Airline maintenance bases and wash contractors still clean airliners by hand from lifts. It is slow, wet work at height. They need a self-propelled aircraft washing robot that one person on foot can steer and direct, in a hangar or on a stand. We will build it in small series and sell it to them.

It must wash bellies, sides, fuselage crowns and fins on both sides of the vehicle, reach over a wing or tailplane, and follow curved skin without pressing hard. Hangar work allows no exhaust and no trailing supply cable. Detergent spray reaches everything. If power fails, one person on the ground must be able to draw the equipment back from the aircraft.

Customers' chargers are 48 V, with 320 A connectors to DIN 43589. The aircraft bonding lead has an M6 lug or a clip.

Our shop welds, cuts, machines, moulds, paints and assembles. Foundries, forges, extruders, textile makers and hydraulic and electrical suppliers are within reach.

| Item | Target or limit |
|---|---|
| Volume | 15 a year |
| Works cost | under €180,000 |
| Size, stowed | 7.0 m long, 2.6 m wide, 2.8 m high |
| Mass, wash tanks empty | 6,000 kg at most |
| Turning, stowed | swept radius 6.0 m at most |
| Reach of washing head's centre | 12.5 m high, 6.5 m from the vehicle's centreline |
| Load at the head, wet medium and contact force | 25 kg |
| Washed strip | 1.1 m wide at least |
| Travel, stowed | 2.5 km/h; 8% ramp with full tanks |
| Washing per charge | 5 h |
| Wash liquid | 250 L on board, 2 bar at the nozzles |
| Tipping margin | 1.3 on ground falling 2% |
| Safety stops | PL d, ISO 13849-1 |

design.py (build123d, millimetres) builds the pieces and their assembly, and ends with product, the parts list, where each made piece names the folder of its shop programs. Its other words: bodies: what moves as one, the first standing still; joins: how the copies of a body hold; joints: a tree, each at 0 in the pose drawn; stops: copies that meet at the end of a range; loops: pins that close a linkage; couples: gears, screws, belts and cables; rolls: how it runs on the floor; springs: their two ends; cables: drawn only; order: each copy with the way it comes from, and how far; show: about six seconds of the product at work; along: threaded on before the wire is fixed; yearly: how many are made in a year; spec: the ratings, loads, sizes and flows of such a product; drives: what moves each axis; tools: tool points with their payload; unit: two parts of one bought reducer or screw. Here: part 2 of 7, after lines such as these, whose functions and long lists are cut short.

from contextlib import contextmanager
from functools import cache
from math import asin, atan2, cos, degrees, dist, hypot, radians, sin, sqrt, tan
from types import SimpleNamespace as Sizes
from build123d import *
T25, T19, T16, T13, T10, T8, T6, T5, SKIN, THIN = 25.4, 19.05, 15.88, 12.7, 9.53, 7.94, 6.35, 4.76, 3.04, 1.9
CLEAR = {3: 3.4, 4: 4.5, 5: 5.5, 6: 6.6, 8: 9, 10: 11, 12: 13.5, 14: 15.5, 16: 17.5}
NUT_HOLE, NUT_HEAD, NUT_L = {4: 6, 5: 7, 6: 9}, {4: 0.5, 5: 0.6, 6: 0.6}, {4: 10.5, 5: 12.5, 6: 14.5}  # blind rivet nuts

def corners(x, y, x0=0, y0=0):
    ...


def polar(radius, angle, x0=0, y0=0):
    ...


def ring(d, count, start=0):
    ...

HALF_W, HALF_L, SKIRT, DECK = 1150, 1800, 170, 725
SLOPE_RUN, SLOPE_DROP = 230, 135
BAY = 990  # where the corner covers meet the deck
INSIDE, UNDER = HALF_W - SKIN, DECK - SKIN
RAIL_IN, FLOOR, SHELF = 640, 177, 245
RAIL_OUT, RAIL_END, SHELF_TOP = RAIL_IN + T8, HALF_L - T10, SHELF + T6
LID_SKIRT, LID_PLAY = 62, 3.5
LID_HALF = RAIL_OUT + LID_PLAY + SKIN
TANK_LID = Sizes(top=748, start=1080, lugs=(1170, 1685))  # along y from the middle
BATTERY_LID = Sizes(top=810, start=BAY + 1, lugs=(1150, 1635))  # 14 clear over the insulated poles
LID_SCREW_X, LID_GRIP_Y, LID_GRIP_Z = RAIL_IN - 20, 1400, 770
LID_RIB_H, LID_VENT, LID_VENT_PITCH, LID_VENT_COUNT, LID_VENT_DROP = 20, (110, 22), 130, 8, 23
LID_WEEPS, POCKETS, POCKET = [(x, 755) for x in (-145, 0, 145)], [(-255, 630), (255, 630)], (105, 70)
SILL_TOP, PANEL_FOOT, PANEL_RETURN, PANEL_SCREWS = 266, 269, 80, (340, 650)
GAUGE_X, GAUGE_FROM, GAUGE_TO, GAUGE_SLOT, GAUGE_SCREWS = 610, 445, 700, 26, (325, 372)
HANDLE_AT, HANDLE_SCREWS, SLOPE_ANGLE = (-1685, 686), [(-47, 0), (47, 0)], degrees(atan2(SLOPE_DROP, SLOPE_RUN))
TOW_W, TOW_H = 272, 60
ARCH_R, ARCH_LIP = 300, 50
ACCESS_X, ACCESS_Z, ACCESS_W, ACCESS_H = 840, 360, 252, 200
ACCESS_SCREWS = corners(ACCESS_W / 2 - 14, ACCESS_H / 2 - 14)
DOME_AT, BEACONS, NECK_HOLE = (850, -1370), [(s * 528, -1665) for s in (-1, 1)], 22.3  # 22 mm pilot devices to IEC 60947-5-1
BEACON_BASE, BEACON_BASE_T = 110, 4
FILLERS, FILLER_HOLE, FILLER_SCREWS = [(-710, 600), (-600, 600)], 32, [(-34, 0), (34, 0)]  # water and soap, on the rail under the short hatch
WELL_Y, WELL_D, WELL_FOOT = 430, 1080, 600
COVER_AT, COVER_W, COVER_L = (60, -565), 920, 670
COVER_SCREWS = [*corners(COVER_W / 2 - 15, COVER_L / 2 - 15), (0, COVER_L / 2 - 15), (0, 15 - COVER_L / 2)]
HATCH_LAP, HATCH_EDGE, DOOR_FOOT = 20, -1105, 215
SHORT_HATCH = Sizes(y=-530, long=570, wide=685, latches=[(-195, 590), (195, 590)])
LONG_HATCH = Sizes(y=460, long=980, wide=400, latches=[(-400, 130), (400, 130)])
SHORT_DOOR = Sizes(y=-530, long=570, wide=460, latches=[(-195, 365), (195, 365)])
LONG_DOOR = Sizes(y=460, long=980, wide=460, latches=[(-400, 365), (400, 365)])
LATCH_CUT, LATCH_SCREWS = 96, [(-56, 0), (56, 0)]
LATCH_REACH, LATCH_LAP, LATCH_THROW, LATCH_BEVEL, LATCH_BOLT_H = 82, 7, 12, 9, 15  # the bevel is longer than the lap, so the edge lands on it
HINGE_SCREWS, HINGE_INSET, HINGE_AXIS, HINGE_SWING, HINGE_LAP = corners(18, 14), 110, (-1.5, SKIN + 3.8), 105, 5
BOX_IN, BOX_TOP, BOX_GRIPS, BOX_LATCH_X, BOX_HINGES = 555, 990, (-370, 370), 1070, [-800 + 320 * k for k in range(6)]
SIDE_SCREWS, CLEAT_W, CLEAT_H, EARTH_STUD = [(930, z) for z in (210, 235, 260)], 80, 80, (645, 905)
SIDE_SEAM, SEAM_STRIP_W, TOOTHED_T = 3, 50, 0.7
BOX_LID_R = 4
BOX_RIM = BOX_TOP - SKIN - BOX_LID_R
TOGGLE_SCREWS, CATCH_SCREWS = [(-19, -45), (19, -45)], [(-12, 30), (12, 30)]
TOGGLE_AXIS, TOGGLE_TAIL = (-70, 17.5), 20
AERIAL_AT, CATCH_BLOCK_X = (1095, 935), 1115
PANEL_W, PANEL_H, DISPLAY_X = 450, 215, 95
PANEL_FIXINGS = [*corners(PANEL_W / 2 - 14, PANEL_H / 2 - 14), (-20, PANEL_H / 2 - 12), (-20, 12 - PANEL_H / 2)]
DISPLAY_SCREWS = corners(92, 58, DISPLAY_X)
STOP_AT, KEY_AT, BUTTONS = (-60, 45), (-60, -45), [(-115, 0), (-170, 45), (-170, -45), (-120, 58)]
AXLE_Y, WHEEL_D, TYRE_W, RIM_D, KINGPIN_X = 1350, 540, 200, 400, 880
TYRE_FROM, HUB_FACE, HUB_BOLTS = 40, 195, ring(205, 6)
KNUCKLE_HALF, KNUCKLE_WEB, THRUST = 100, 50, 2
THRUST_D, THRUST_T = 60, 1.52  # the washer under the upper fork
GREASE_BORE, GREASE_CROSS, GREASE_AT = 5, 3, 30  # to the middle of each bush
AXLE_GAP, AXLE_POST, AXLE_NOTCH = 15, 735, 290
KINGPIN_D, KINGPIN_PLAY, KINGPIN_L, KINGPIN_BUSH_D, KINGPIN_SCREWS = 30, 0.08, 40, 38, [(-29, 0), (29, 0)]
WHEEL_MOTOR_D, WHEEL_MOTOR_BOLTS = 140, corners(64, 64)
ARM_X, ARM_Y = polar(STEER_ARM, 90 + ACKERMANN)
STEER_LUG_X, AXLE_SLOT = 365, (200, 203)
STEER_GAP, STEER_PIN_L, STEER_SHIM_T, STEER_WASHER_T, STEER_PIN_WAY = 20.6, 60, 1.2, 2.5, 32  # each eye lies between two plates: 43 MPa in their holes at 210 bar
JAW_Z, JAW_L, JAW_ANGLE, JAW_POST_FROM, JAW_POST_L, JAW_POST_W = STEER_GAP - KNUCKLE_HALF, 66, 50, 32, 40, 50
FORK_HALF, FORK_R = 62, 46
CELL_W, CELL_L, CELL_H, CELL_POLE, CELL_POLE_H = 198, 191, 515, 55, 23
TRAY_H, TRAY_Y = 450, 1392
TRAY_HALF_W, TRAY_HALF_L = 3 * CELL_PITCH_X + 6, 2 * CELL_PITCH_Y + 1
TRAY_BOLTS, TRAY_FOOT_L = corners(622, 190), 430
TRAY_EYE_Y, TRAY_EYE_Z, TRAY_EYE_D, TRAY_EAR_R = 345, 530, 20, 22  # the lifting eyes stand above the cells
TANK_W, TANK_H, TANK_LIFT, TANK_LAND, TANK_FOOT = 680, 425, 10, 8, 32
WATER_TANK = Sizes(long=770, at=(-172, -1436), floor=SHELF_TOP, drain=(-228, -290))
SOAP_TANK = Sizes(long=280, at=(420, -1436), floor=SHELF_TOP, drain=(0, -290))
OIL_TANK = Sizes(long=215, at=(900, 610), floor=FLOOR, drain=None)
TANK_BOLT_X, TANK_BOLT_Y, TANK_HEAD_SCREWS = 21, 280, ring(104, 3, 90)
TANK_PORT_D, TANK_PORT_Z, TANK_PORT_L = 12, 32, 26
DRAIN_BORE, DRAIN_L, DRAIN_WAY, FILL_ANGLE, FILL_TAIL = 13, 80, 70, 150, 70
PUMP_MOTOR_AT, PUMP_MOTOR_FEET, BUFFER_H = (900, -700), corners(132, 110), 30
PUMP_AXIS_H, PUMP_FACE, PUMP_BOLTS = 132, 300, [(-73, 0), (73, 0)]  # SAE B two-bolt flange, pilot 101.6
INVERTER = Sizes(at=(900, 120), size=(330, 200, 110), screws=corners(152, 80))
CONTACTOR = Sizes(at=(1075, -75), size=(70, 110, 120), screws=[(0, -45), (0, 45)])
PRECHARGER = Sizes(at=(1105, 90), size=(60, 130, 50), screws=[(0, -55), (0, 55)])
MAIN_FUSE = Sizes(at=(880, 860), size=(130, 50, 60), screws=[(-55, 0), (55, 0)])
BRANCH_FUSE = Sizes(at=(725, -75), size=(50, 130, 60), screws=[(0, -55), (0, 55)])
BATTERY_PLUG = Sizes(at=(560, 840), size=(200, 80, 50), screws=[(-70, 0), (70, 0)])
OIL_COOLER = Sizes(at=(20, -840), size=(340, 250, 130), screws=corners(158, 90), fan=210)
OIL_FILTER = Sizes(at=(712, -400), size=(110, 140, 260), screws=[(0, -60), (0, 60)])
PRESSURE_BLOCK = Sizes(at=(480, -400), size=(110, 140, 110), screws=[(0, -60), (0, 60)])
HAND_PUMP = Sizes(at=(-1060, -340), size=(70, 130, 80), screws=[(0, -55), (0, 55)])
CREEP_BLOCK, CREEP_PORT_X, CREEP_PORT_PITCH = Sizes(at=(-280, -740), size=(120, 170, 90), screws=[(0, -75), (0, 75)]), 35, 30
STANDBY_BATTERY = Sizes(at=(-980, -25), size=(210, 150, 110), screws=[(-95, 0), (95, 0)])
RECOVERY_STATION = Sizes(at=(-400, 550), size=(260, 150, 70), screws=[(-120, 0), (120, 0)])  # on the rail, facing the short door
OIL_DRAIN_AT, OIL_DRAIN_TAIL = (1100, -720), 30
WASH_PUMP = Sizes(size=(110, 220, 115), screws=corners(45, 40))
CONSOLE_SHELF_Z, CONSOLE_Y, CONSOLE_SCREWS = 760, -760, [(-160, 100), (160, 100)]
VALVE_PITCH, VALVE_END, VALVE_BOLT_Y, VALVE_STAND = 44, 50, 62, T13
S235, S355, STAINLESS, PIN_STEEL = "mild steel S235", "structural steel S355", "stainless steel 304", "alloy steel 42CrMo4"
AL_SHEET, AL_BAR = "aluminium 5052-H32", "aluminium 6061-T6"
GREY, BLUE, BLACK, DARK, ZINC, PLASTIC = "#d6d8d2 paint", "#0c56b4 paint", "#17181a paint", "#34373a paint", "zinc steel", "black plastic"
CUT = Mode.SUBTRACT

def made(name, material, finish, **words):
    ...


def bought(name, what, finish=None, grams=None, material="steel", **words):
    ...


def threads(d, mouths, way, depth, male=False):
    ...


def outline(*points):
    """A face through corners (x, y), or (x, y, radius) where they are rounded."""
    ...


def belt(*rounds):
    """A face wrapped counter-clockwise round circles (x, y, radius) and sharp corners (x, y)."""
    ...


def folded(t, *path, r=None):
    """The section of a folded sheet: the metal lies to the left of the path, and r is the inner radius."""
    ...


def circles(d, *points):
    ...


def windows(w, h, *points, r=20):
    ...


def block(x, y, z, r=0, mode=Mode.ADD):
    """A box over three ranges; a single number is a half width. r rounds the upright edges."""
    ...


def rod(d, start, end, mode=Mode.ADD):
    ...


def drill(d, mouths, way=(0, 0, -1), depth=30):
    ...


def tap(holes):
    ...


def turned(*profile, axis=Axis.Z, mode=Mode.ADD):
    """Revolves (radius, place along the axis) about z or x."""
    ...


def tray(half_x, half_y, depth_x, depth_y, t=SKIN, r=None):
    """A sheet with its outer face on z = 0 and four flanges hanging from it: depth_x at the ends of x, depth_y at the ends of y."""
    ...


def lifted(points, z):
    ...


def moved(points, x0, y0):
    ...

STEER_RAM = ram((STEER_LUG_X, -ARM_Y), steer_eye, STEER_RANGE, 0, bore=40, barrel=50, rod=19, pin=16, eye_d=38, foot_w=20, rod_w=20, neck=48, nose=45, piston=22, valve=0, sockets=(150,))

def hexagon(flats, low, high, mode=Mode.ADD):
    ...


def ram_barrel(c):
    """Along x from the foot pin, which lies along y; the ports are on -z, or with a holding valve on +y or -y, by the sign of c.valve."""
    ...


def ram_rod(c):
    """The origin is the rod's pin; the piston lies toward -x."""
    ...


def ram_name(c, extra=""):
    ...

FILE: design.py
def fork_plate(*stations):
    """Carries a kingpin, which is at the origin. It has its full width at these distances from the carrier's middle."""
    edge = [(x - KINGPIN_X, FORK_HALF) for x in stations]
    with BuildPart() as plate:
        with BuildSketch():
            add(belt(*edge, *((x, -y) for x, y in edge[::-1]), (0, 0, FORK_R)))
            circles(KINGPIN_D + 0.02, (0, 0))
            circles(8, *KINGPIN_SCREWS)
        extrude(amount=T19)
    return plate.part


@made("Upper fork", S355, GREY)
def make_upper_fork():
    return fork_plate(AXLE_POST)


@made("Lower fork", S355, GREY)
def make_lower_fork():
    """The two of an axle make its bottom flange and shut its box: 80 MPa with 35 kN on a wheel.
    They meet at the middle in a full butt weld, whose bevels are left off"""
    return fork_plate(RAIL_IN, 0)


@made("Steering lug", S355, GREY)
def make_steering_lug():
    root = ARM_Y - AXLE_GAP - T16
    with BuildPart() as lug:
        with BuildSketch():
            add(belt((0, 0, 28), (60, root), (-90, root)))
            circles(16, (0, 0))
        extrude(amount=T19)
    return lug.part


def shelf(bolts, *cocks):
    with BuildPart() as plate:
        with BuildSketch():
            add(outline((-RAIL_IN, -RAIL_END), (RAIL_IN, -RAIL_END), (RAIL_IN, -BAY - T5), (-RAIL_IN, -BAY - T5)))
            circles(6, *bolts)
            circles(25, (-560, -1040), (560, -1040))  # drains
            circles(STEER_PIN_WAY, (STEER_LUG_X, -AXLE_Y - ARM_Y))  # the steering cylinder's pin drops in here
            for spot in cocks:
                circles(DRAIN_WAY, spot)
        extrude(amount=T6)
    return plate.part


@made("Tank shelf", S355, GREY)
def make_tank_shelf():
    return shelf([*tank_bolts(WATER_TANK), *tank_bolts(SOAP_TANK)], *(moved([tank.drain], *tank.at)[0] for tank in (WATER_TANK, SOAP_TANK)))


@made("Battery shelf", S355, GREY)
def make_battery_shelf():
    return shelf(moved(TRAY_BOLTS, 0, -TRAY_Y))


@made("Sill", S355, GREY)
def make_sill():
    with BuildPart() as sill:
        extrude(outline((-RAIL_OUT, SKIRT), (-TOW_W / 2, SKIRT), (-TOW_W / 2, SKIRT + TOW_H, 25), (TOW_W / 2, SKIRT + TOW_H, 25), (TOW_W / 2, SKIRT),
                        (RAIL_OUT, SKIRT), (RAIL_OUT, SILL_TOP), (-RAIL_OUT, SILL_TOP)), T10)
    return sill.part


@made("Tow eye", S355, BLACK)
def make_tow_eye():
    with BuildPart() as eye:
        with BuildSketch():
            add(outline((-210, 0), (210, 0), (130, 130, 30), (-130, 130, 30)))
            windows(190, 60, (0, 62), r=28)
        extrude(amount=T19)
    return eye.part


@made("Lid lug", S235, GREY)
def make_lid_lug():
    with BuildPart() as lug:
        extrude(Plane.XZ * folded(SKIN, (0, -35), (0, 0), (-35, 0)), 18, both=True)
        drill(NUT_HOLE[6], [(LID_SCREW_X - RAIL_IN, 0, 0)])
    return lug.part


# The carrier's skin

HOOD_PATH = [(-BAY, DECK), (SLOPE_RUN - HALF_L, DECK), (-HALF_L, DECK - SLOPE_DROP), (-HALF_L, SKIRT)]
SLOPE = Plane(((RAIL_OUT + INSIDE) / 2, SLOPE_RUN / 2 - HALF_L, DECK - SLOPE_DROP / 2), x_dir=(1, 0, 0), z_dir=(0, -SLOPE_DROP, SLOPE_RUN))


def hood(hand, panel=False):
    with BuildPart() as part:
        extrude(Plane.YZ.offset(hand * RAIL_OUT) * folded(SKIN, *HOOD_PATH), INSIDE - RAIL_OUT, dir=(hand, 0, 0))
        with BuildSketch(Plane.XZ.offset(HALF_L)):
            with Locations((hand * ACCESS_X, ACCESS_Z)):
                RectangleRounded(ACCESS_W - 60, ACCESS_H - 60, 15)
                with Locations(*ACCESS_SCREWS):
                    Circle(NUT_HOLE[6] / 2)
        extrude(amount=-SKIN, mode=CUT)
        drill(NECK_HOLE, [(hand * DOME_AT[0], DOME_AT[1], DECK)])
        if panel:
            with BuildSketch(SLOPE):
                RectangleRounded(PANEL_W - 56, PANEL_H - 52, 15)
                with Locations(*PANEL_FIXINGS):
                    Circle(NUT_HOLE[5] / 2)
            extrude(amount=-SKIN, mode=CUT)
    return part.part


@made("Left hood", S235, GREY)
def make_left_hood():
    return hood(-1)


@made("Right hood", S235, GREY)
def make_right_hood():
    return hood(1)


@made("Panel hood", S235, GREY)
def make_panel_hood():
    return hood(1, panel=True)


@made("Wheel arch", S235, GREY)
def make_wheel_arch():
    with BuildPart() as side:
        with BuildSketch():
            add(outline(HOOD_PATH[0], (*HOOD_PATH[1], 2 * SKIN), (*HOOD_PATH[2], 2 * SKIN), HOOD_PATH[3], (-BAY, SKIRT)))
            with Locations((-AXLE_Y, WHEEL_D / 2)):
                Circle(ARCH_R, mode=CUT)
                Rectangle(2 * ARCH_R, WHEEL_D / 2, align=(Align.CENTER, Align.MAX), mode=CUT)
        extrude(amount=SKIN)
    return side.part


@made("Arch lip", S235, GREY)
def make_arch_lip():
    """It lines the wheel arch from behind; the origin is on the wheel's axis."""
    with BuildPart() as lip:
        with BuildSketch():
            Circle(ARCH_R + SKIN)
            Circle(ARCH_R, mode=CUT)
            Rectangle(3 * ARCH_R, 2 * ARCH_R, align=(Align.CENTER, Align.MAX), mode=CUT)
            with GridLocations(2 * ARCH_R + SKIN, 0, 2, 1):
                Rectangle(SKIN, WHEEL_D / 2 - SKIRT, align=(Align.CENTER, Align.MAX))
        extrude(amount=ARCH_LIP)
    return lip.part


@made("Access plate", S235, GREY)
def make_access_plate():
    with BuildPart() as plate:
        with BuildSketch():
            RectangleRounded(ACCESS_W, ACCESS_H, 14)
            circles(CLEAR[6], *ACCESS_SCREWS)
        extrude(amount=THIN)
    return plate.part


def hatch_plane(hatch):
    if hatch in (SHORT_HATCH, LONG_HATCH):
        return Plane((HATCH_EDGE, hatch.y, DECK), x_dir=(0, -1, 0), z_dir=(0, 0, 1))
    return Plane((-HALF_W, hatch.y, DOOR_FOOT), x_dir=(0, -1, 0), z_dir=(-1, 0, 0))


def hinge_spots(hatch):
    return [s * (hatch.long / 2 - HINGE_INSET) for s in (-1, 1)]


def hatch_opening(hatch):
    """Its ends stop at the latches' tongues."""
    half, back, catch = hatch.long / 2 - HATCH_LAP, hatch.wide - HATCH_LAP, hatch.latches[0][1] + LATCH_REACH - LATCH_LAP
    step = [(half - 150, catch, 20), (half - 150, back, 20)] if back > catch + 50 else []
    side = [(half, HINGE_LAP, 6), (half, catch, 6), *step]
    return outline(*side, *((-x, y, r) for x, y, r in side[::-1]))


@made("Deck", S235, GREY)
def make_deck():
    with BuildPart() as deck:
        extrude(Plane.XZ * folded(SKIN, (BOX_IN, DECK), (-HALF_W, DECK), (-HALF_W, SKIRT)), BAY, both=True)
        with BuildSketch(Plane.XY.offset(DECK)):
            with Locations((0, WELL_Y)):
                Circle(WELL_D / 2)
            with Locations(COVER_AT):
                RectangleRounded(COVER_W - 60, COVER_L - 60, 25)
                with Locations(*COVER_SCREWS):
                    Circle(NUT_HOLE[6] / 2)
        extrude(amount=-SKIN, mode=CUT)
        for hatch in (SHORT_HATCH, LONG_HATCH, SHORT_DOOR, LONG_DOOR):
            with BuildSketch(hatch_plane(hatch)):
                add(hatch_opening(hatch))
                with Locations(*((x + u, v) for x in hinge_spots(hatch) for u, v in HINGE_SCREWS if v < 0)):
                    Circle(NUT_HOLE[5] / 2)
            extrude(amount=-SKIN, mode=CUT)
    return deck.part


@made("Well ring", S235, DARK)
def make_well_ring():
    with BuildPart() as wall:
        revolve(Plane.XZ * outline((WELL_D / 2, 0), (WELL_D / 2 + THIN, 0), (WELL_D / 2 + THIN, UNDER - WELL_FOOT), (WELL_D / 2, UNDER - WELL_FOOT)), Axis.Z)
    return wall.part


def hatch_plate(hatch):
    with BuildPart() as plate:
        with BuildSketch():
            RectangleRounded(hatch.long, hatch.wide, 8, align=(Align.CENTER, Align.MIN))
            windows(LATCH_CUT, LATCH_CUT, *hatch.latches, r=10)
            circles(CLEAR[5], *(p for at in hatch.latches for p in moved(LATCH_SCREWS, *at)))
            circles(NUT_HOLE[5], *((x + u, v) for x in hinge_spots(hatch) for u, v in HINGE_SCREWS if v > 0))
        extrude(amount=SKIN)
    return plate.part


@made("Short hatch", AL_SHEET, GREY)
def make_short_hatch():
    return hatch_plate(SHORT_HATCH)


@made("Long hatch", AL_SHEET, GREY)
def make_long_hatch():
    return hatch_plate(LONG_HATCH)


@made("Short door", AL_SHEET, GREY)
def make_short_door():
    return hatch_plate(SHORT_DOOR)


@made("Long door", AL_SHEET, GREY)
def make_long_door():
    return hatch_plate(LONG_DOOR)


@made("Centre cover", S235, GREY)
def make_centre_cover():
    with BuildPart() as cover:
        with BuildSketch():
            RectangleRounded(COVER_W, COVER_L, 8)
            circles(CLEAR[6], *COVER_SCREWS)
            with Locations((315, -215)):
                SlotOverall(130, 40, rotation=90, mode=CUT)  # hand hole
        extrude(amount=SKIN)
    return cover.part


LATCH_THREADS = threads(5, lifted(LATCH_SCREWS, 0), (0, 0, -1), 10)


PADDLE_LATCH = "flush paddle slam latch 96 x 96 with sprung bolt, lockable"


@bought("Paddle latch", PADDLE_LATCH, PLASTIC, 250, "PA6-GF30", threads=LATCH_THREADS)
def make_paddle_latch():
    with BuildPart() as latch:
        block(63, 54, (-10, 0), r=12)
        block(LATCH_CUT / 2 - 0.5, LATCH_CUT / 2 - 0.5, (-28, SKIN + 2), r=10)
        block(38, 38, (-21, SKIN + 2), r=6, mode=CUT)
        block(32, (-8, 39), (-2.5, SKIN + 1), r=5)  # paddle
        block(16, (-38, 30 - LATCH_THROW), (-21, -6))  # the bolt's back stop
        block(12.1, (37, 55), (-SKIN - LATCH_BOLT_H - 0.1, 0.1 - SKIN), mode=CUT)
        tap(LATCH_THREADS)
    return latch.part


@bought("Latch bolt", PADDLE_LATCH, ZINC, 70, "zinc")
def make_latch_bolt():
    low = -SKIN - LATCH_BOLT_H
    with BuildPart() as bolt:
        extrude(Plane.YZ * outline((30, low), (LATCH_REACH - LATCH_BEVEL, low), (LATCH_REACH, -SKIN - 1), (LATCH_REACH, -SKIN), (30, -SKIN)), 12, both=True)
        block(16, (30, 38), (low, -5))
    return bolt.part


HINGE = f"offset one-way torque hinge 56 x 46, 3 mm step, 8 N m against shutting and free to open, with a stop at {HINGE_SWING} degrees, stainless"


def hinge_barrel(d, start, end, mode=Mode.ADD):
    rod(d, (start, *HINGE_AXIS), (end, *HINGE_AXIS), mode)


@bought("Hinge leaf", HINGE, "stainless steel", 55, STAINLESS)
def make_hinge_leaf():
    with BuildPart() as leaf:
        block(9, (-13, 0.5), (SKIN, HINGE_AXIS[1] + 13))  # the stop: it meets the lid through a notch in the wing
        for reach, face in ((30, SKIN), (7.5, 2 * SKIN + 0.3)):
            with Locations(Pos(0, *HINGE_AXIS) * Rot(HINGE_SWING, 0, 0) * Pos(0, 0, face - HINGE_AXIS[1])):
                Box(30, reach, 10, align=(Align.CENTER, Align.MIN, Align.MAX), mode=CUT)
        block(10, (-1, 1), (SKIN, HINGE_AXIS[1] + 8), mode=CUT)
        block(28, (-23, -0.5), (0, SKIN))
        block(28, (-4, -1), (0, SKIN + 2))
        hinge_barrel(8, -28, 28)
        hinge_barrel(8.2, -12.1, 12.1, CUT)
        hinge_barrel(4, -28, 28)
        drill(CLEAR[5], lifted(HINGE_SCREWS[::2], SKIN))
    return leaf.part


@bought("Hinge wing", HINGE, "stainless steel", 35, STAINLESS)
def make_hinge_wing():
    with BuildPart() as wing:
        block(28, (0, 23), (SKIN, 2 * SKIN))
        block(9.5, (5, 23), (SKIN, 2 * SKIN), mode=CUT)
        hinge_barrel(8, -12, 12)
        for s in (-1, 1):
            hinge_barrel(8.2, s * 12, s * 28, CUT)
        hinge_barrel(4.05, -12, 12, CUT)
        drill(CLEAR[5], lifted(HINGE_SCREWS[1::2], 2 * SKIN))
    return wing.part


def end_panel(lid, w, h, pockets, screws=()):
    back = PANEL_RETURN - HALF_L
    with BuildPart() as panel:
        extrude(Plane.XY.offset(PANEL_FOOT) * folded(SKIN, (-RAIL_IN, back), (-RAIL_IN, -HALF_L), (RAIL_IN, -HALF_L), (RAIL_IN, back)), lid.top - SKIN - 1 - PANEL_FOOT)
        drill(CLEAR[6], [(-RAIL_IN, back - 20, z) for z in PANEL_SCREWS], (1, 0, 0), 2 * RAIL_IN)
        with BuildSketch(Plane.XZ.offset(HALF_L)):
            with Locations(*pockets):
                RectangleRounded(w, h, 6)
            for spot in screws:
                with Locations(spot):
                    Circle(CLEAR[5] / 2)
        extrude(amount=-SKIN, mode=CUT)
    return panel.part


@made("Tank panel", S235, GREY)
def make_tank_panel():
    sides = (-GAUGE_X, GAUGE_X)
    return end_panel(TANK_LID, GAUGE_SLOT, GAUGE_TO - GAUGE_FROM, [(x, (GAUGE_FROM + GAUGE_TO) / 2) for x in sides], [(x, z) for x in sides for z in GAUGE_SCREWS])


@made("Battery panel", S235, GREY)
def make_battery_panel():
    return end_panel(BATTERY_LID, *POCKET, POCKETS)  # air comes in here, and leaves under the lid's top


@bought("Pocket grip", "flush grip 113 x 78 with vent slots, self-adhesive, polyamide", PLASTIC, 30, "PA6-GF30")
def make_pocket_grip():
    x, y = (v / 2 for v in POCKET)
    with BuildPart() as grip:
        block(x + 4, y + 4, (0, 2), r=9)
        block(x - 0.3, y - 0.3, (-14, 0), r=6)
        block(x - 3, y - 3, (-12, 2), r=4, mode=CUT)
        block(x - 2, (y - 18, y - 2), (0, 2))  # the finger lip
        with Locations((0, 0, -13)), GridLocations(0, 12, 1, 5):
            Box(2 * x - 18, 7, 4, mode=CUT)
    return grip.part


GAUGE_THREADS = threads(5, [(0, 0, z) for z in GAUGE_SCREWS], (0, 1, 0), 10)


@bought("Level gauge", "sight tube 20 x 255 on a carrier, with hose tail 10", "#7a7263 plastic", 240, "PVC", threads=GAUGE_THREADS)
def make_level_gauge():
    """The panel's inner face is y = 0."""
    with BuildPart() as gauge:
        block(12, (0, 10), (GAUGE_SCREWS[0] - 12, GAUGE_FROM))
        block(12, (0, 24), (GAUGE_FROM - 25, GAUGE_TO + 20), r=3)
        block(12, (0, 20), (GAUGE_FROM, GAUGE_TO), mode=CUT)
        rod(20, (0, 10.5, GAUGE_FROM), (0, 10.5, GAUGE_TO))
        rod(10, (0, 24, GAUGE_FROM - 12), (0, 40, GAUGE_FROM - 12))
        tap(GAUGE_THREADS)
    return gauge.part


@bought("Bow handle", "bow handle 114, screwed from the front, polyamide", PLASTIC, 45, "PA6-GF30")
def make_bow_handle():
    with BuildPart() as handle:
        block(57, 9, (0, 5), r=6)
        extrude(Plane.XZ * outline((-39, 0), (39, 0), (36, 36, 14), (-36, 36, 14)), 8, both=True)
        extrude(Plane.XZ * outline((-29, 0), (29, 0), (27, 26, 6), (-27, 26, 6)), 9, both=True, mode=CUT)
        drill(CLEAR[6], lifted(HANDLE_SCREWS, 5))
    return handle.part


def lid_middle(lid):
    return -(HALF_L + SKIN + 1 + lid.start) / 2


def lid_screws(lid):
    return [(s * LID_SCREW_X, -y) for s in (-1, 1) for y in lid.lugs]


def end_lid(lid):
    """Its top is z = 0."""
    with BuildPart() as part:
        tray(LID_HALF, -lid_middle(lid) - lid.start, lid.top - DECK - 1, lid.top - DECK - 1)
        drill(CLEAR[6], lifted(moved(lid_screws(lid), 0, -lid_middle(lid)), 0))
    return part.part


@made("Tank lid", S235, GREY)
def make_tank_lid():
    with BuildPart() as lid:
        add(end_lid(TANK_LID))
        drill(NECK_HOLE, lifted(moved(BEACONS, 0, -lid_middle(TANK_LID)), 0))
    return lid.part


@made("Beacon base", "ABS", PLASTIC)
def make_beacon_base():
    with BuildPart() as base:
        with BuildSketch():
            RectangleRounded(BEACON_BASE, BEACON_BASE, 14)
            circles(NECK_HOLE, (0, 0))
        extrude(amount=BEACON_BASE_T)
    return base.part


@made("Battery lid", AL_SHEET, GREY)
def make_battery_lid():
    """It is lifted off for charging and for watering the cells. At work, its vents let out what gas is left."""
    middle = lid_middle(BATTERY_LID)
    with BuildPart() as lid:
        add(end_lid(BATTERY_LID))
        drill(CLEAR[6], [(-LID_HALF, u - LID_GRIP_Y - middle, LID_GRIP_Z - BATTERY_LID.top) for u, _ in HANDLE_SCREWS], (1, 0, 0), 2 * LID_HALF)
        drill(8, [(x, -HALF_L - middle, z - BATTERY_LID.top) for x, z in LID_WEEPS], (0, -1, 0))
        with BuildSketch(Plane.XZ.offset(BATTERY_LID.start + middle)):
            with Locations((0, -LID_VENT_DROP)), GridLocations(LID_VENT_PITCH, 0, LID_VENT_COUNT, 1):
                SlotOverall(*LID_VENT)
        extrude(amount=SKIN, mode=CUT)
    return lid.part


@made("Lid rib", AL_BAR, GREY)
def make_lid_rib():
    """Between two rows of cells, from rail to rail"""
    with BuildPart() as rib:
        block(RAIL_IN - 3, LID_RIB_H / 2, (-LID_RIB_H, 0))
    return rib.part


@bought("Lid knob", "star knob 40 with a stud M6 x 20, polyamide and stainless", PLASTIC, 20, "PA6-GF30", threads=threads(6, [(0, 0, 0)], (0, 0, -1), 20, True))
def make_lid_knob():
    with BuildPart() as knob:
        turned((0, -20), (2.5, -20), (3, -19.5), (3, 0), (8, 0), (8, 13), (20, 16), (20, 25, 3), (0, 25))
        drill(12, lifted(ring(46, 6), 25), depth=12)
    return knob.part


BOX_LID_EDGE = BOX_TOP - LID_SKIRT
BOX_LID_HALF_W, BOX_LID_HALF_L = (HALF_W + LID_PLAY + 2 * SKIN - BOX_IN) / 2, BAY + LID_PLAY + SKIN
BOX_LID_X = BOX_IN - SKIN + BOX_LID_HALF_W
CATCH_BLOCK_SCREWS = [(0, -24), (0, 24)]


@made("Box wall", S235, GREY)
def make_box_wall():
    with BuildPart() as wall:
        extrude(Plane.XY.offset(UNDER) * folded(SKIN, (INSIDE, BAY), (BOX_IN, BAY), (BOX_IN, -BAY), (INSIDE, -BAY)), BOX_RIM - UNDER)
        drill(NUT_HOLE[4], [(BOX_LATCH_X + u, -BAY, BOX_LID_EDGE + v) for u, v in TOGGLE_SCREWS], (0, 1, 0), 2 * BAY)
        with BuildSketch(Plane.YZ.offset(BOX_IN)):
            with Locations(*((y, BOX_LID_EDGE) for y in BOX_HINGES)):
                with Locations(*HINGE_SCREWS[::2]):
                    Circle(NUT_HOLE[5] / 2)
                with Locations((0, HINGE_LAP + 11)):
                    RectangleRounded(50, 22, 4)  # the lid's nuts swing through here
            with Locations(*moved(CONSOLE_SCREWS, CONSOLE_Y, CONSOLE_SHELF_Z), *(p for unit in (BATTERY_PLUG, MAIN_FUSE) for p in moved(unit.screws, *unit.at))):
                Circle(CLEAR[5] / 2)
        extrude(amount=SKIN, mode=CUT)
        drill(CLEAR[6], [(EARTH_STUD[0], -BAY, EARTH_STUD[1])], (0, 1, 0), SKIN)
    return wall.part


@made("Box side", S235, GREY)
def make_box_side():
    with BuildPart() as side:
        extrude(outline((SIDE_SEAM / 2, SKIRT), (BAY, SKIRT), (BAY, BOX_RIM), (SIDE_SEAM / 2, BOX_RIM)), SKIN)
        drill(CLEAR[6], lifted(SIDE_SCREWS, SKIN))
    return side.part


@made("Seam strip", S235, GREY)
def make_seam_strip():
    """Seal-welded behind the seam between the box's sides, from the floor to the rim"""
    with BuildPart() as strip:
        block(SEAM_STRIP_W / 2, (FLOOR, BOX_RIM), (0, SKIN))
    return strip.part


@made("Side cleat", S355, GREY)
def make_side_cleat():
    """The box's side is drawn up to it, flush with the wheel arch"""
    with BuildPart() as cleat:
        with BuildSketch():
            with Locations((BAY - T5, SIDE_SCREWS[1][1])):
                Rectangle(CLEAT_W, CLEAT_H, align=(Align.MAX, Align.CENTER))
            circles(6, *SIDE_SCREWS)
        extrude(amount=T8)
    return cleat.part


@made("Box lid", AL_SHEET, GREY)
def make_box_lid():
    with BuildPart() as lid:
        tray(BOX_LID_HALF_W, BOX_LID_HALF_L, LID_SKIRT, LID_SKIRT, r=BOX_LID_R)
        for y in BOX_GRIPS:
            extrude(Plane.YZ.offset(BOX_LID_HALF_W) * outline((y - 90, -LID_SKIRT), (y + 90, -LID_SKIRT), (y + 50, 28 - LID_SKIRT, 15), (y - 50, 28 - LID_SKIRT, 15)), -SKIN, mode=CUT)
            drill(NUT_HOLE[5], lifted(moved(CATCH_BLOCK_SCREWS, CATCH_BLOCK_X - BOX_LID_X, y), 0))
        drill(CLEAR[4], [(BOX_LATCH_X - BOX_LID_X + u, -BOX_LID_HALF_L, v - LID_SKIRT) for u, v in CATCH_SCREWS], (0, 1, 0), 2 * BOX_LID_HALF_L)
        drill(NUT_HOLE[5], [(-BOX_LID_HALF_W, y + u, v - LID_SKIRT) for y in BOX_HINGES for u, v in HINGE_SCREWS if v > 0], (1, 0, 0))
        drill(NECK_HOLE, [(AERIAL_AT[0] - BOX_LID_X, AERIAL_AT[1], 0)])
    return lid.part


@bought("Lid seal", "self-adhesive foam tape 10 x 6, EPDM, pressed to 4", "black rubber", 30, "foam")
def make_lid_seal():
    with BuildPart() as seal:
        block((BOX_IN + 12, HALF_W - 1), BAY - 1, (0, BOX_LID_R))
        block((BOX_IN, HALF_W - 11), BAY - 11, (0, BOX_LID_R), mode=CUT)
    return seal.part


TOGGLE = "over-centre toggle latch 112 x 50 with side lugs and wire bail, zinc steel, 1000 N"


@bought("Toggle latch", TOGGLE, ZINC, 45)
def make_toggle_latch():
    y, z = TOGGLE_AXIS
    with BuildPart() as latch:
        block(25, (-54, -36), (0, 2), r=4)
        block(11, (y - TOGGLE_TAIL - 1, -6), (0, 2), r=3)
        for s in (-1, 1):
            block((s * 8.1, s * 11), (y - 5, y + 5), (0, z + 4))
        rod(4, (-11, y, z), (11, y, z))
        drill(CLEAR[4], lifted(TOGGLE_SCREWS, 2))
    return latch.part


@bought("Toggle lever", TOGGLE, ZINC, 50)
def make_toggle_lever():
    y, z = TOGGLE_AXIS
    with BuildPart() as lever:  # lever and bail swing as one
        block(16, (-30, 21), (11, 15), r=3)
        block(12, (-6, 17), (10, 16), mode=CUT)
        block(8, (y - TOGGLE_TAIL, -6), (z - 4, z + 4))
        block(8, (-16, -6), (2, z))
        rod(4.05, (-8, y, z), (8, y, z), CUT)
    return lever.part


@bought("Catch plate", "catch plate 36 x 30 for a toggle latch, zinc steel", ZINC, 18)
def make_catch_plate():
    with BuildPart() as catch:
        block(18, (6, 37), (0, 2), r=4)
        block(9, (10, 17), (0, 11))
        drill(CLEAR[4], lifted(CATCH_SCREWS, 2))
    return catch.part


@bought("Lid pull", "finger pull 66 x 40, polyamide", PLASTIC, 35, "PA6-GF30")
def make_lid_pull():
    with BuildPart() as pull:
        block(20, 33, (0, 6), r=6)
        block(20, 17, (0, 30), r=6)
        block((-8, 20), 12, (6, 22), mode=CUT)
        drill(CLEAR[5], lifted(CATCH_BLOCK_SCREWS, 6))
    return pull.part


NECK_THREAD = threads(22, [(0, 0, -0.5)], (0, 0, -1), 14, True)


def pilot_device(*head, behind=0):
    """A lamp, button or aerial on a threaded neck of 22; the panel's face is z = 0."""
    with BuildPart() as device:
        turned((0, -15 - behind), (11, -15 - behind), (11, 0), *head)
    return device.part


DOME_SHAPE = [(76, 0), (76, 8), (62, 14), (50, 40, 25), (0, 46)]


@bought("Red dome", "LED marker dome 150, red, 24 V 2 W", "#d21420 plastic", 160, "PC", threads=NECK_THREAD)
def make_red_dome():
    return pilot_device(*DOME_SHAPE)


@bought("Clear dome", "LED marker dome 150, white, 24 V 2 W", "#eef0f2 plastic", 160, "PC", threads=NECK_THREAD)
def make_clear_dome():
    return pilot_device(*DOME_SHAPE)


@bought("Beacon", "LED flashing beacon 80, amber, with M12 plug, 24 V 4 W", "#e8500f plastic", 150, "PC", threads=NECK_THREAD)
def make_beacon():
    return pilot_device((44, 0), (44, 12), (39, 13), (38, 56, 6), (0, 58))


@bought("Aerial", "stub aerial 433 MHz in a radome", "white plastic", 90, "ASA", threads=NECK_THREAD)
def make_aerial():
    return pilot_device((26, 0), (23, 75, 14), (0, 78))


@bought("Stop button", "mushroom stop button for a 22 mm hole, twist release, 2 NC, 24 V", "red plastic", 60, "PA6", threads=NECK_THREAD)
def make_stop_button():
    return pilot_device((15, 0), (15, 11), (9, 11), (9, 20), (20, 22), (20, 35, 6), (0, 39), behind=30)


@bought("Push button", "lit push button for a 22 mm hole, 1 NO, 24 V", "#9aa0a4 plastic", 40, "PA6", threads=NECK_THREAD)
def make_push_button():
    return pilot_device((15, 0), (14, 11), (11, 11), (11, 13, 1), (0, 14), behind=30)


@bought("Key switch", "key switch for a 22 mm hole, two positions, 24 V", "chrome", 70, "zinc", threads=NECK_THREAD)
def make_key_switch():
    with BuildPart() as switch:
        add(pilot_device((15, 0), (14, 12), (9, 12), (9, 20), (0, 20), behind=30))
        block(11, 1.2, (19, 44))
    return switch.part

@bought("Neck nut", "fixing nut M22 x 1.5 for pilot devices", "grey plastic", 4, "PA6", threads=threads(22, [(0, 0, 0)], (0, 0, 1), 6))
def make_neck_nut():
    with BuildPart() as part:
        hexagon(28, 0, 6)
        Hole(11)
    return part.part


@made("Stop legend", "ABS", "yellow plastic")
def make_stop_legend():
    with BuildPart() as disc:
        with BuildSketch():
            Circle(30)
            circles(NECK_HOLE, (0, 0))
        extrude(amount=1)
    return disc.part


@made("Panel plate", AL_SHEET, BLACK)
def make_panel_plate():
    with BuildPart() as plate:
        with BuildSketch():
            RectangleRounded(PANEL_W, PANEL_H, 24)
            windows(166, 112, (DISPLAY_X, 0), r=5)
            circles(NECK_HOLE, STOP_AT, KEY_AT, *BUTTONS)
            circles(CLEAR[5], *PANEL_FIXINGS)
            circles(CLEAR[4], *DISPLAY_SCREWS)
        extrude(amount=SKIN)
    return plate.part


DISPLAY_THREADS = threads(4, lifted(moved(DISPLAY_SCREWS, -DISPLAY_X, 0), 0), (0, 0, 1), 8)


@bought("Display", "7 inch colour display with CAN, IP67, 24 V 8 W", "#55657a plastic", 900, "PC", threads=DISPLAY_THREADS)
def make_display():
    with BuildPart() as display:
        block(102, 71, (0, 9), r=8)
        block(88, 55, (7, 9), r=3, mode=CUT)
        block(82, 55, (-40, 0), r=5)
        rod(15, (0, 0, -40), (0, 0, -55))  # M12 socket
        tap(DISPLAY_THREADS)
    return display.part


# Running gear

@made("Knuckle arm", S355, BLACK)
def make_knuckle_arm():
    tips = [(ARM_X, s * ARM_Y) for s in (-1, 1)]
    with BuildPart() as arm:
        with BuildSketch():
            add(belt((KNUCKLE_WEB + T19, -105), (KNUCKLE_WEB + T19, 105), (*tips[1], 27), (-42, 45), (-42, -45), (*tips[0], 27)))
            circles(KINGPIN_BUSH_D, (0, 0))
            circles(16, *tips)
        extrude(amount=T19)
    return arm.part


@made("Jaw post", S355, BLACK)
def make_jaw_post():
    with BuildPart() as post:
        block((JAW_POST_FROM, JAW_POST_FROM + JAW_POST_L), JAW_POST_W / 2, (0, STEER_GAP))
    return post.part


@made("Knuckle jaw", S355, BLACK)
def make_knuckle_jaw():
    """On its post it makes a clevis of the arm's tip; both are reamed in line."""
    root = JAW_POST_W / 2 - 6
    with BuildPart() as jaw:
        with BuildSketch():
            add(belt((0, 0, 27), (JAW_L, -root), (JAW_L, root)))
            circles(16, (0, 0))
        extrude(amount=T19)
    return jaw.part


@made("Knuckle cap", S355, BLACK)
def make_knuckle_cap():
    with BuildPart() as cap:
        with BuildSketch():
            add(belt((KNUCKLE_WEB + T19, -105), (KNUCKLE_WEB + T19, 105), (30, 105), (0, 0, 45), (30, -105)))
            circles(KINGPIN_BUSH_D, (0, 0))
        extrude(amount=T19)
    return cap.part


@made("Knuckle web", S355, BLACK)
def make_knuckle_web():
    with BuildPart() as web:
        with BuildSketch():
            Rectangle(210, 2 * KNUCKLE_HALF)
            circles(WHEEL_MOTOR_D + 1, (0, 0))
            circles(CLEAR[12], *WHEEL_MOTOR_BOLTS)
        extrude(amount=T19)
    return web.part


@made("Kingpin bush", "phosphor bronze", "bronze")
def make_kingpin_bush():
    bore, seat, low = KINGPIN_D / 2 + 0.06, KINGPIN_BUSH_D / 2 + 0.04, 0.4 - THRUST  # the bore closes by 0.07 as it is pressed in
    with BuildPart() as bush:
        turned((bore + 0.5, low), (29.5, low), (30, low + 0.5), (30, 0), (seat, 0), (seat, 18), (seat - 0.5, 19), (bore + 0.5, 19), (bore, 18.5), (bore, low + 0.5))
    return bush.part


@made("Kingpin", PIN_STEEL, "chrome")
def make_kingpin():
    r, length = (KINGPIN_D - KINGPIN_PLAY) / 2, KINGPIN_L
    with BuildPart() as pin:
        turned((0, -8), (39, -8), (40, -7), (40, 0), (r, 0), (r, length - 1.5), (r - 1.5, length), (0, length))
        drill(CLEAR[8], lifted(KINGPIN_SCREWS, 0))
        drill(6, [(0, 0, -8)], (0, 0, 1), 8)  # for the nipple
        drill(GREASE_BORE, [(0, 0, -8)], (0, 0, 1), GREASE_AT + 11)
        drill(GREASE_CROSS, [(0, -r, GREASE_AT)], (0, 1, 0), 2 * r)  # fore and aft, where the bush bears least
    return pin.part


@bought("Grease nipple", "grease nipple M6 x 1, straight, to DIN 71412, stainless", "stainless steel", 3, STAINLESS, threads=threads(6, [(0, 0, 0)], (0, 0, -1), 5.5, True))
def make_grease_nipple():
    with BuildPart() as nipple:
        turned((0, -5.5), (3, -5.5), (3, 0), (2.4, 3), (2.4, 6), (3.25, 7.5), (2.2, 10.5), (0, 10.5))
        hexagon(7, 0, 3)
    return nipple.part


@made("Thrust washer", STAINLESS, "stainless steel")
def make_thrust_washer():
    with BuildPart() as washer:
        with BuildSketch():
            Circle(THRUST_D / 2)
            circles(KINGPIN_D + 0.3, (0, 0))
        extrude(amount=THRUST_T)
    return washer.part


@made("Tie rod", S355, BLACK)
def make_tie_rod():
    half = KINGPIN_X + ARM_X
    with BuildPart() as bar:
        with BuildSketch():
            SlotCenterToCenter(2 * half, 42)
            circles(18, (-half, 0), (half, 0))
        extrude(amount=T19)
    return bar.part


WHEEL_MOTOR = "orbital wheel motor 315 cm3 with spring brake throttled to fall in after 0.5 s, release and bypass screws for towing, and speed sensor, 210 bar, 900 N m, 40 kN radial"
MOTOR_SEAT = KNUCKLE_WEB + T19
WHEEL_MOTOR_THREADS = threads(12, lifted(WHEEL_MOTOR_BOLTS, MOTOR_SEAT), (0, 0, 1), 20)


@bought("Wheel motor", WHEEL_MOTOR, DARK, 27000, threads=WHEEL_MOTOR_THREADS)
def make_wheel_motor():
    with BuildPart() as motor:
        turned((0, -115), (52, -115), (60, -105), (60, -45), (WHEEL_MOTOR_D / 2, -40), (WHEEL_MOTOR_D / 2, MOTOR_SEAT), (62, MOTOR_SEAT), (62, 150), (55, 172), (0, 172))
        block(82, 82, (MOTOR_SEAT, MOTOR_SEAT + 20), r=16)
        drill(70.1, [(0, 0, 172)], depth=132)
        tap(WHEEL_MOTOR_THREADS)
        for x in (-22, 22):
            rod(22, (x, 30, -85), (x, 60, -85))  # ports
    return motor.part


HUB_THREADS = threads(16, lifted(HUB_BOLTS, HUB_FACE), (0, 0, -1), 22)


@bought("Wheel hub", WHEEL_MOTOR, "steel", 10000, threads=HUB_THREADS)
def make_wheel_hub():
    with BuildPart() as hub:
        turned((0, 40.1), (35, 40.1), (35, HUB_FACE - 22), (122, HUB_FACE - 22), (122, HUB_FACE), (65, HUB_FACE), (65, HUB_FACE + 25), (40, HUB_FACE + 36), (0, HUB_FACE + 36))
        tap(HUB_THREADS)
    return hub.part


WHEEL = "solid non-marking tyre 540 x 200 on a six-hole steel rim, 3750 kg up to 6 km/h"


@bought("Rim", WHEEL, BLACK, 22000)
def make_rim():
    r, back, front = RIM_D / 2, TYRE_FROM, TYRE_FROM + TYRE_W
    with BuildPart() as rim:
        turned((65.1, HUB_FACE), (135, HUB_FACE), (r - 10, HUB_FACE - 25), (r - 10, back), (r, back), (r, front), (r - 14, front), (r - 14, HUB_FACE - 12), (138, HUB_FACE + 10), (65.1, HUB_FACE + 10))
        drill(CLEAR[16], lifted(HUB_BOLTS, HUB_FACE + 10))
    return rim.part


@bought("Tyre", WHEEL, "#6d6f70 rubber", 24000, "rubber NR")
def make_tyre():
    r, back, front = WHEEL_D / 2, TYRE_FROM, TYRE_FROM + TYRE_W
    with BuildPart() as tyre:
        turned((RIM_D / 2, back), (r - 40, back), (r, back + 10, 14), (r, front - 10, 14), (r - 40, front), (RIM_D / 2, front))
        for z, start in ((back + 25, 9), (front - 25, 0)):
            with Locations((0, 0, z)), PolarLocations(r, 20, start + 4.5):
                Box(28, 14, 70, mode=CUT)
    return tyre.part


@bought("Steering barrel", ram_name(STEER_RAM), BLACK, 2400)
def make_steering_barrel():
    return ram_barrel(STEER_RAM)


@bought("Steering rod", ram_name(STEER_RAM), "chrome", 900)
def make_steering_rod():
    return ram_rod(STEER_RAM)


# Supplies and controls

@made("Battery tray", S235, DARK)
def make_battery_tray():
    with BuildPart() as part:
        extrude(Plane.YZ * folded(SKIN, (-TRAY_HALF_L - 2 * SKIN, TRAY_H), (-TRAY_HALF_L - 2 * SKIN, 0), (TRAY_HALF_L + 2 * SKIN, 0), (TRAY_HALF_L + 2 * SKIN, TRAY_H)), TRAY_HALF_W - 5, both=True)
        for s in (-1, 1):
            block((s * (TRAY_HALF_W - 6), s * 636), TRAY_FOOT_L / 2, (0, SKIN))
        drill(CLEAR[6], lifted(TRAY_BOLTS, SKIN))
    return part.part


@made("Tray end", S235, DARK)
def make_tray_end():
    with BuildPart() as end:
        with BuildSketch():
            half, rim = TRAY_HALF_L + 2 * SKIN, TRAY_H + 45
            add(outline((-half, SKIN), (half, SKIN), (half, rim), (-half, rim)))
            for x in (-TRAY_EYE_Y, TRAY_EYE_Y):
                add(belt((x - half + TRAY_EYE_Y, rim), (x + half - TRAY_EYE_Y, rim), (x, TRAY_EYE_Z, TRAY_EAR_R)))
                circles(TRAY_EYE_D, (x, TRAY_EYE_Z))
        extrude(amount=T5)
    return end.part


@bought("Cell", "lead-acid traction cell 10 PzS 1050, 198 x 191 x 515, 538 over its fully insulated poles and links, 2 V 1050 Ah", "#c9c6b4 plastic", 56500, "PP")
def make_cell():
    with BuildPart() as cell:
        block(CELL_W / 2, CELL_L / 2, (0, CELL_H), r=8)
        for x in (-CELL_POLE, CELL_POLE):
            rod(26, (x, 0, CELL_H), (x, 0, CELL_H + CELL_POLE_H))
        rod(36, (0, 55, CELL_H), (0, 55, CELL_H + 14))  # vent plug
    return cell.part


def tank_bolts(tank):
    return corners(tank.long / 2 + TANK_BOLT_X, TANK_BOLT_Y, *tank.at)


def tank_shell(tank):
    with BuildPart() as shell:
        extrude(Plane.YZ * folded(THIN, (-TANK_W / 2, TANK_H), (-TANK_W / 2, 0), (TANK_W / 2, 0), (TANK_W / 2, TANK_H), r=2 * THIN), tank.long / 2, both=True)
        if tank.drain:
            drill(DRAIN_BORE, lifted([tank.drain], THIN))
    return shell.part


def tank_top(tank):
    with BuildPart() as top:
        with BuildSketch():
            Rectangle(tank.long, TANK_W + 6)
            circles(80, (0, 220))
            circles(NUT_HOLE[4], *moved(TANK_HEAD_SCREWS, 0, 220))
        extrude(amount=THIN)
    return top.part


@made("Water tank shell", STAINLESS, "stainless steel")
def make_water_tank_shell():
    return tank_shell(WATER_TANK)


@made("Soap tank shell", STAINLESS, "stainless steel")
def make_soap_tank_shell():
    return tank_shell(SOAP_TANK)


@made("Oil tank shell", STAINLESS, "stainless steel")
def make_oil_tank_shell():
    return tank_shell(OIL_TANK)


@made("Water tank top", STAINLESS, "stainless steel")
def make_water_tank_top():
    return tank_top(WATER_TANK)


@made("Soap tank top", STAINLESS, "stainless steel")
def make_soap_tank_top():
    return tank_top(SOAP_TANK)


@made("Oil tank top", STAINLESS, "stainless steel")
def make_oil_tank_top():
    return tank_top(OIL_TANK)


@made("Blind tank end", STAINLESS, "stainless steel")
def make_blind_tank_end():
    with BuildPart() as end:
        extrude(Plane.XZ * folded(THIN, (0, TANK_LIFT + TANK_H + TANK_LAND), (0, 0), (TANK_FOOT, 0)), TANK_W / 2 + TANK_LAND, both=True)
        drill(CLEAR[6], [(TANK_BOLT_X, s * TANK_BOLT_Y, THIN) for s in (-1, 1)])
    return end.part


@made("Tank end", STAINLESS, "stainless steel")
def make_tank_end():
    with BuildPart() as end:
        add(make_blind_tank_end())
        drill(TANK_PORT_D, [(0, 0, TANK_PORT_Z)], (1, 0, 0), THIN)
    return end.part


@bought("Tank cock", "weld-on drain cock with hose tail 10, stainless", "stainless steel", 45, STAINLESS)
def make_tank_cock():
    with BuildPart() as cock:
        turned((3, 0), (11, 0), (11, 5), (8, 5), (8, 16), (5, 16), (5, TANK_PORT_L), (3, TANK_PORT_L))
        block(3, (7, 18), (8, 13))  # its lever
    return cock.part


@bought("Drain cock", "weld-on ball cock 1/2 with a long neck, wing lever and hose tail 19, stainless", "stainless steel", 190, STAINLESS)
def make_drain_cock():
    """It hangs through the shelf, and is worked from under the sill."""
    bore = DRAIN_BORE / 2
    with BuildPart() as cock:
        turned((bore, 0), (14, 0), (14, 4), (10.5, 4), (10.5, 30), (15, 33), (15, 57), (9.5, 60), (9.5, DRAIN_L), (bore, DRAIN_L))
        rod(10, (0, 13, 45), (0, 24, 45))
        block(18, (22, 27), (40, 50))  # its lever
    return cock.part


@bought("Fill coupling", "flanged claw coupling 3/4 with cap, check valve and hose tail 19, brass", "brass", 380, "brass")
def make_fill_coupling():
    with BuildPart() as coupling:
        extrude(belt((FILLER_SCREWS[1][0], 0, 10), (0, 0, 24), (FILLER_SCREWS[0][0], 0, 10), (0, 0, 24)), 5)
        turned((0, -45), (9.5, -45), (9.5, -12), (15, -12), (15, 34), (24, 38), (24, 56, 4), (0, 56))
        drill(CLEAR[6], lifted(FILLER_SCREWS, 5))
    return coupling.part


def tank_head_unit(lance):
    with BuildPart() as head:
        turned((0, -40), (39, -40), (39, 0), (60, 0), (60, 4), (42, 4), (42, lance + 6, 4), (0, lance + 8))
        rod(lance + 2, (0, 15, -40), (0, 15, 15 - TANK_H))
        rod(lance, (0, 0, lance / 2 + 6), (0, -70, lance / 2 + 6))
        drill(CLEAR[4], lifted(TANK_HEAD_SCREWS, 4))
    return head.part


@bought("Tank head", "tank head with fill tail 19 and float valve, breather, level sender and suction lance 20, gasketed", PLASTIC, 700, "PA6-GF30")
def make_tank_head():
    with BuildPart() as head:
        add(tank_head_unit(20))
        rod(19, (0, 0, 16), (*polar(FILL_TAIL, FILL_ANGLE), 16))
    return head.part


@bought("Oil tank head", "tank head with filler, breather, level and heat sender, return, leak-oil port and suction lance 38, gasketed", PLASTIC, 950, "PA6-GF30")
def make_oil_tank_head():
    return tank_head_unit(38)


BUFFER_THREADS = [*threads(6, [(0, 0, 0)], (0, 0, -1), 6, True), *threads(6, [(0, 0, BUFFER_H)], (0, 0, -1), 12)]


@bought("Rubber mount", "anti-vibration mount 30 x 30, M6 stud and tapped hole, 500 N", "black rubber", 45, threads=BUFFER_THREADS)
def make_rubber_mount():
    with BuildPart() as mount:
        turned((0, -6), (3, -6), (3, 0), (15, 0), (15, 3), (14, BUFFER_H / 2), (15, BUFFER_H - 3), (15, BUFFER_H), (0, BUFFER_H))
        tap(BUFFER_THREADS[1:])
    return mount.part


PUMP_THREADS = threads(12, [(x, PUMP_FACE, PUMP_AXIS_H) for x, _ in PUMP_BOLTS], (0, -1, 0), 24)


@bought("Pump motor", "AC traction motor 48 V 10 kW, 2500 rpm, with SAE B bell housing and coupling", DARK, 72000, threads=PUMP_THREADS)
def make_pump_motor():
    with BuildPart() as motor:
        rod(210, (0, -200, PUMP_AXIS_H), (0, 190, PUMP_AXIS_H))
        with Locations(Plane((0, 0, PUMP_AXIS_H), z_dir=(0, 1, 0), x_dir=(0, 0, 1))), PolarLocations(108, 9, -60, 135):
            Box(16, 5, 330)
        rod(180, (0, 190, PUMP_AXIS_H), (0, PUMP_FACE, PUMP_AXIS_H))
        block(150, 135, (0, 10), r=10)
        block(60, 120, (5, 45))
        block(55, (-60, 60), (PUMP_AXIS_H + 95, PUMP_AXIS_H + 150), r=8)  # terminal box
        drill(101.7, [(0, PUMP_FACE, PUMP_AXIS_H)], (0, -1, 0), 60)
        drill(CLEAR[6], lifted(PUMP_MOTOR_FEET, 10))
        tap(PUMP_THREADS)
    return motor.part


@bought("Oil pump", "load-sensing axial piston pump 45 cm3 with a power limiter at 10 kW, SAE B, 210 bar, 110 L/min", BLACK, 22000, "cast iron")
def make_oil_pump():
    with BuildPart() as pump:
        extrude(belt((73, 0, 16), (0, 0, 60), (-73, 0, 16), (0, 0, 60)), 14)
        turned((0, -45), (11, -45), (11, -9), (50.8, -9), (50.8, 0), (52, 14), (56, 50), (75, 80), (75, 190), (60, 210), (0, 210))
        block(35, (60, 115), (100, 190), r=5)  # regulator
        rod(42, (-125, 0, 160), (95, 0, 160))
        rod(48, (-110, -22, 160), (-110, 70, 160))  # suction elbow
        rod(14, (30, 90, 145), (50, 90, 145))  # load-sense port
        rod(22, (0, 40, 55), (0, 75, 55))  # case drain
        drill(CLEAR[12], lifted(PUMP_BOLTS, 14))
    return pump.part


def cased_unit(unit, d, fins=0, plugs=0, foot=5):
    """A unit on a flange, with screws of size d; the case stands clear of them."""
    (x, y, h), along_x = unit.size, unit.size[0] > unit.size[1]
    inset_x, inset_y = (x / 2 - 22, y / 2) if along_x else (x / 2, y / 2 - 22)
    with BuildPart() as part:
        block(x / 2, y / 2, (0, foot), r=5)
        block(inset_x, inset_y, (0, h - 10 * bool(fins)), r=6)
        if fins:
            with Locations((0, 0, h - 6)), GridLocations(2 * (inset_x - 10) / fins, 0, fins, 1):
                Box(4, 2 * inset_y - 16, 12)
        for k in range(plugs):
            spot = (k - (plugs - 1) / 2) * min(34, 2 * inset_x / plugs)
            rod(15, (spot, 0, h / 2), (spot, -inset_y - 14, h / 2))
        drill(CLEAR[d], lifted(unit.screws, foot))
    return part.part


@bought("Inverter", "AC motor inverter 48 V, 450 A in the phases, battery current limited to 280 A, with CAN and covered terminals, IP65", "aluminium", 6800, "aluminium")
def make_inverter():
    return cased_unit(INVERTER, 6, fins=14, plugs=6)


@bought("Contactor", "sealed main contactor 48 V 400 A with mirror contact and terminal boots, suppressed coil 24 V 15 W, IP67", PLASTIC, 1300)
def make_contactor():
    return cased_unit(CONTACTOR, 6)


@bought("Precharger", "precharge module 48 V with relay and resistor 10 ohm 50 W; at 90% it passes the 24 V on to the contactor's coil, and gives up after 3 s; IP67", DARK, 350, "aluminium")
def make_precharger():
    return cased_unit(PRECHARGER, 6)


FUSE_THREADS = threads(5, lifted(MAIN_FUSE.screws, 0), (0, 0, 1), 10)


@bought("Main fuse", "fuse 300 A, 80 V, in a covered holder", PLASTIC, 300, "PBT-GF30", threads=FUSE_THREADS)
def make_main_fuse():
    x, y, h = MAIN_FUSE.size
    with BuildPart() as part:
        block(x / 2, y / 2, (0, h - 20), r=5)
        block(x / 2 - 22, y / 2 - 4, (0, h), r=6)
        tap(FUSE_THREADS)
    return part.part


@bought("Branch fuse", "fuse 20 A, 80 V, in a covered holder with plus and minus studs for 300 A", PLASTIC, 300, "PBT-GF30")
def make_branch_fuse():
    return cased_unit(BRANCH_FUSE, 6)


PLUG_THREADS = threads(5, lifted(BATTERY_PLUG.screws, 0), (0, 0, 1), 10)


@bought("Battery plug", "battery connector 320 A to DIN 43589, plug and socket with handle; it also takes the charger", PLASTIC, 1100, "PA6-GF30", threads=PLUG_THREADS)
def make_battery_plug():
    x, y, h = BATTERY_PLUG.size
    with BuildPart() as part:
        block(x / 2, y / 2, (0, h), r=8)
        block((20, 40), y / 2, (h, h + 35), r=4)
        block((20, 40), y / 2 - 10, (h, h + 25), mode=CUT)
        tap(PLUG_THREADS)
    return part.part


@bought("Oil cooler", "oil cooler 0.2 kW/K with bypass and guarded fan, 24 V 80 W, 110 L/min", BLACK, 6500, "aluminium")
def make_oil_cooler():
    x, y, h = OIL_COOLER.size
    with BuildPart() as cooler:
        block(x / 2, y / 2, (0, 5), r=6)
        block(x / 2 - 24, y / 2, (0, 65), r=6)
        rod(OIL_COOLER.fan + 20, (0, 0, 65), (0, 0, h))
        drill(OIL_COOLER.fan, [(0, 0, h)], depth=h)
        with Locations((0, 0, 35)), GridLocations(12, 0, 17, 1):
            Box(4, y - 8, 50)  # the core
        rod(80, (0, 0, 55), (0, 0, h))
        for s in (-1, 1):
            rod(30, (x / 2 - 24, s * 45, 40), (x / 2 + 5, s * 45, 40))
        drill(CLEAR[6], lifted(OIL_COOLER.screws, 5))
    return cooler.part


@bought("Oil filter", "return filter 10 um, 110 L/min, with bypass and two inlets", "aluminium", 3400, "aluminium")
def make_oil_filter():
    x, y, h = OIL_FILTER.size
    with BuildPart() as part:
        block(x / 2, y / 2, (0, 5), r=6)
        block(x / 2, 45, (0, 70), r=6)
        turned((0, 70), (46, 70), (46, h, 14), (0, h))
        drill(CLEAR[6], lifted(OIL_FILTER.screws, 5))
    return part.part


@bought("Pressure block", "inlet manifold 110 L/min with relief valve 230 bar, normally open dump valve 24 V 20 W, and behind them a check valve and the hand pump's port", "aluminium", 4500, "aluminium")
def make_pressure_block():
    with BuildPart() as part:
        add(cased_unit(PRESSURE_BLOCK, 6))
        rod(38, (25, -22, PRESSURE_BLOCK.size[2]), (25, -22, PRESSURE_BLOCK.size[2] + 65))  # the dump valve's coil
    return part.part


@bought("Hand pump", "hand pump 20 cm3 with check valves, relief valve and a socket for its lever, 210 bar", DARK, 2900)
def make_hand_pump():
    """It gives the oil for the recovery station when the power is gone. It feeds in behind the pressure block's check valve, so the dump valve may stay open."""
    high = HAND_PUMP.size[2]
    with BuildPart() as pump:
        add(cased_unit(HAND_PUMP, 6))
        rod(24, (0, 0, high), (0, 0, high + 45))
        rod(30, (30, 0, high + 45), (-60, 0, high + 70))  # the socket faces the door
    return pump.part


@bought("Creep block", "travel manifold for two axles, 210 bar, with flow regulators 6 L/min, cross-port reliefs 60 bar and a monitored solenoid 24 V 20 W that lifts both limits", "aluminium", 4200, "aluminium")
def make_creep_block():
    high = CREEP_BLOCK.size[2]
    with BuildPart() as part:
        add(cased_unit(CREEP_BLOCK, 6))
        with Locations((0, 0, high)), GridLocations(2 * CREEP_PORT_X, CREEP_PORT_PITCH, 2, 4):
            Cylinder(11, 30)  # ports
        rod(38, (0, 30, 45), (-100, 30, 45))  # the solenoid
    return part.part


@bought("Standby battery", "sealed lead-acid standby pack 24 V 7 Ah with float charger 1 A and fuse 5 A, IP65", DARK, 5900, "ABS")
def make_standby_battery():
    return cased_unit(STANDBY_BATTERY, 6, plugs=2)


@bought("Recovery station", "push-button station with key switch, 11 hold-to-run buttons and a spring-centred slew switch, 24 V 3 A, IP66", "yellow plastic", 1100, "PC")
def make_recovery_station():
    high = RECOVERY_STATION.size[2]
    with BuildPart() as station:
        add(cased_unit(RECOVERY_STATION, 6, plugs=3))
        with Locations((-20, 0, high)), GridLocations(40, 44, 4, 3):
            Cylinder(14, 20)
        rod(30, (84, 0, high), (84, 0, high + 18))  # the key switch
        block((37, 43), (-58, -30), (high, high + 18))  # the slew switch's lever
    return station.part


@bought("Oil drain", "screw-in ball cock M12 with hose tail 10 and wing lever, brass", "brass", 140, "brass", threads=threads(12, [(0, 0, 0)], (0, 0, -1), 10, True))
def make_oil_drain():
    """It hangs under the raised box, and empties the oil tank."""
    with BuildPart() as cock:
        turned((0, -OIL_DRAIN_TAIL), (4.8, -OIL_DRAIN_TAIL), (4.8, -10), (6, -10), (6, 0), (9, 0), (9, 22), (14, 25), (14, 50), (8, 53), (8, 70), (0, 70))
        hexagon(22, 0, 10)
        rod(10, (0, 12, 38), (0, 23, 38))
        block(18, (21, 26), (33, 43))  # its lever
        Hole(3)
    return cock.part


@bought("Wash pump", "diaphragm pump with strainer, pressure switch, bypass and outlet check valve, 24 V 70 W, 6 L/min at 4 bar", PLASTIC, 2100, "PP")
def make_wash_pump():
    x, y, h = WASH_PUMP.size
    with BuildPart() as pump:
        block(x / 2, 55, (0, 5), r=6)
        block(25, 45, (0, 40))
        rod(72, (0, -40, 68), (0, y / 2, 68))
        rod(94, (0, -y / 2, 68), (0, -55, 68))
        rod(66, (0, -60, 68), (0, -30, 68))
        rod(18, (-68, -85, 68), (68, -85, 68))
        drill(CLEAR[6], lifted(WASH_PUMP.screws, 5))
    return pump.part


def valve_bolts(bank):
    return corners(bank.sections * VALVE_PITCH / 2 + VALVE_END / 2, VALVE_BOLT_Y)
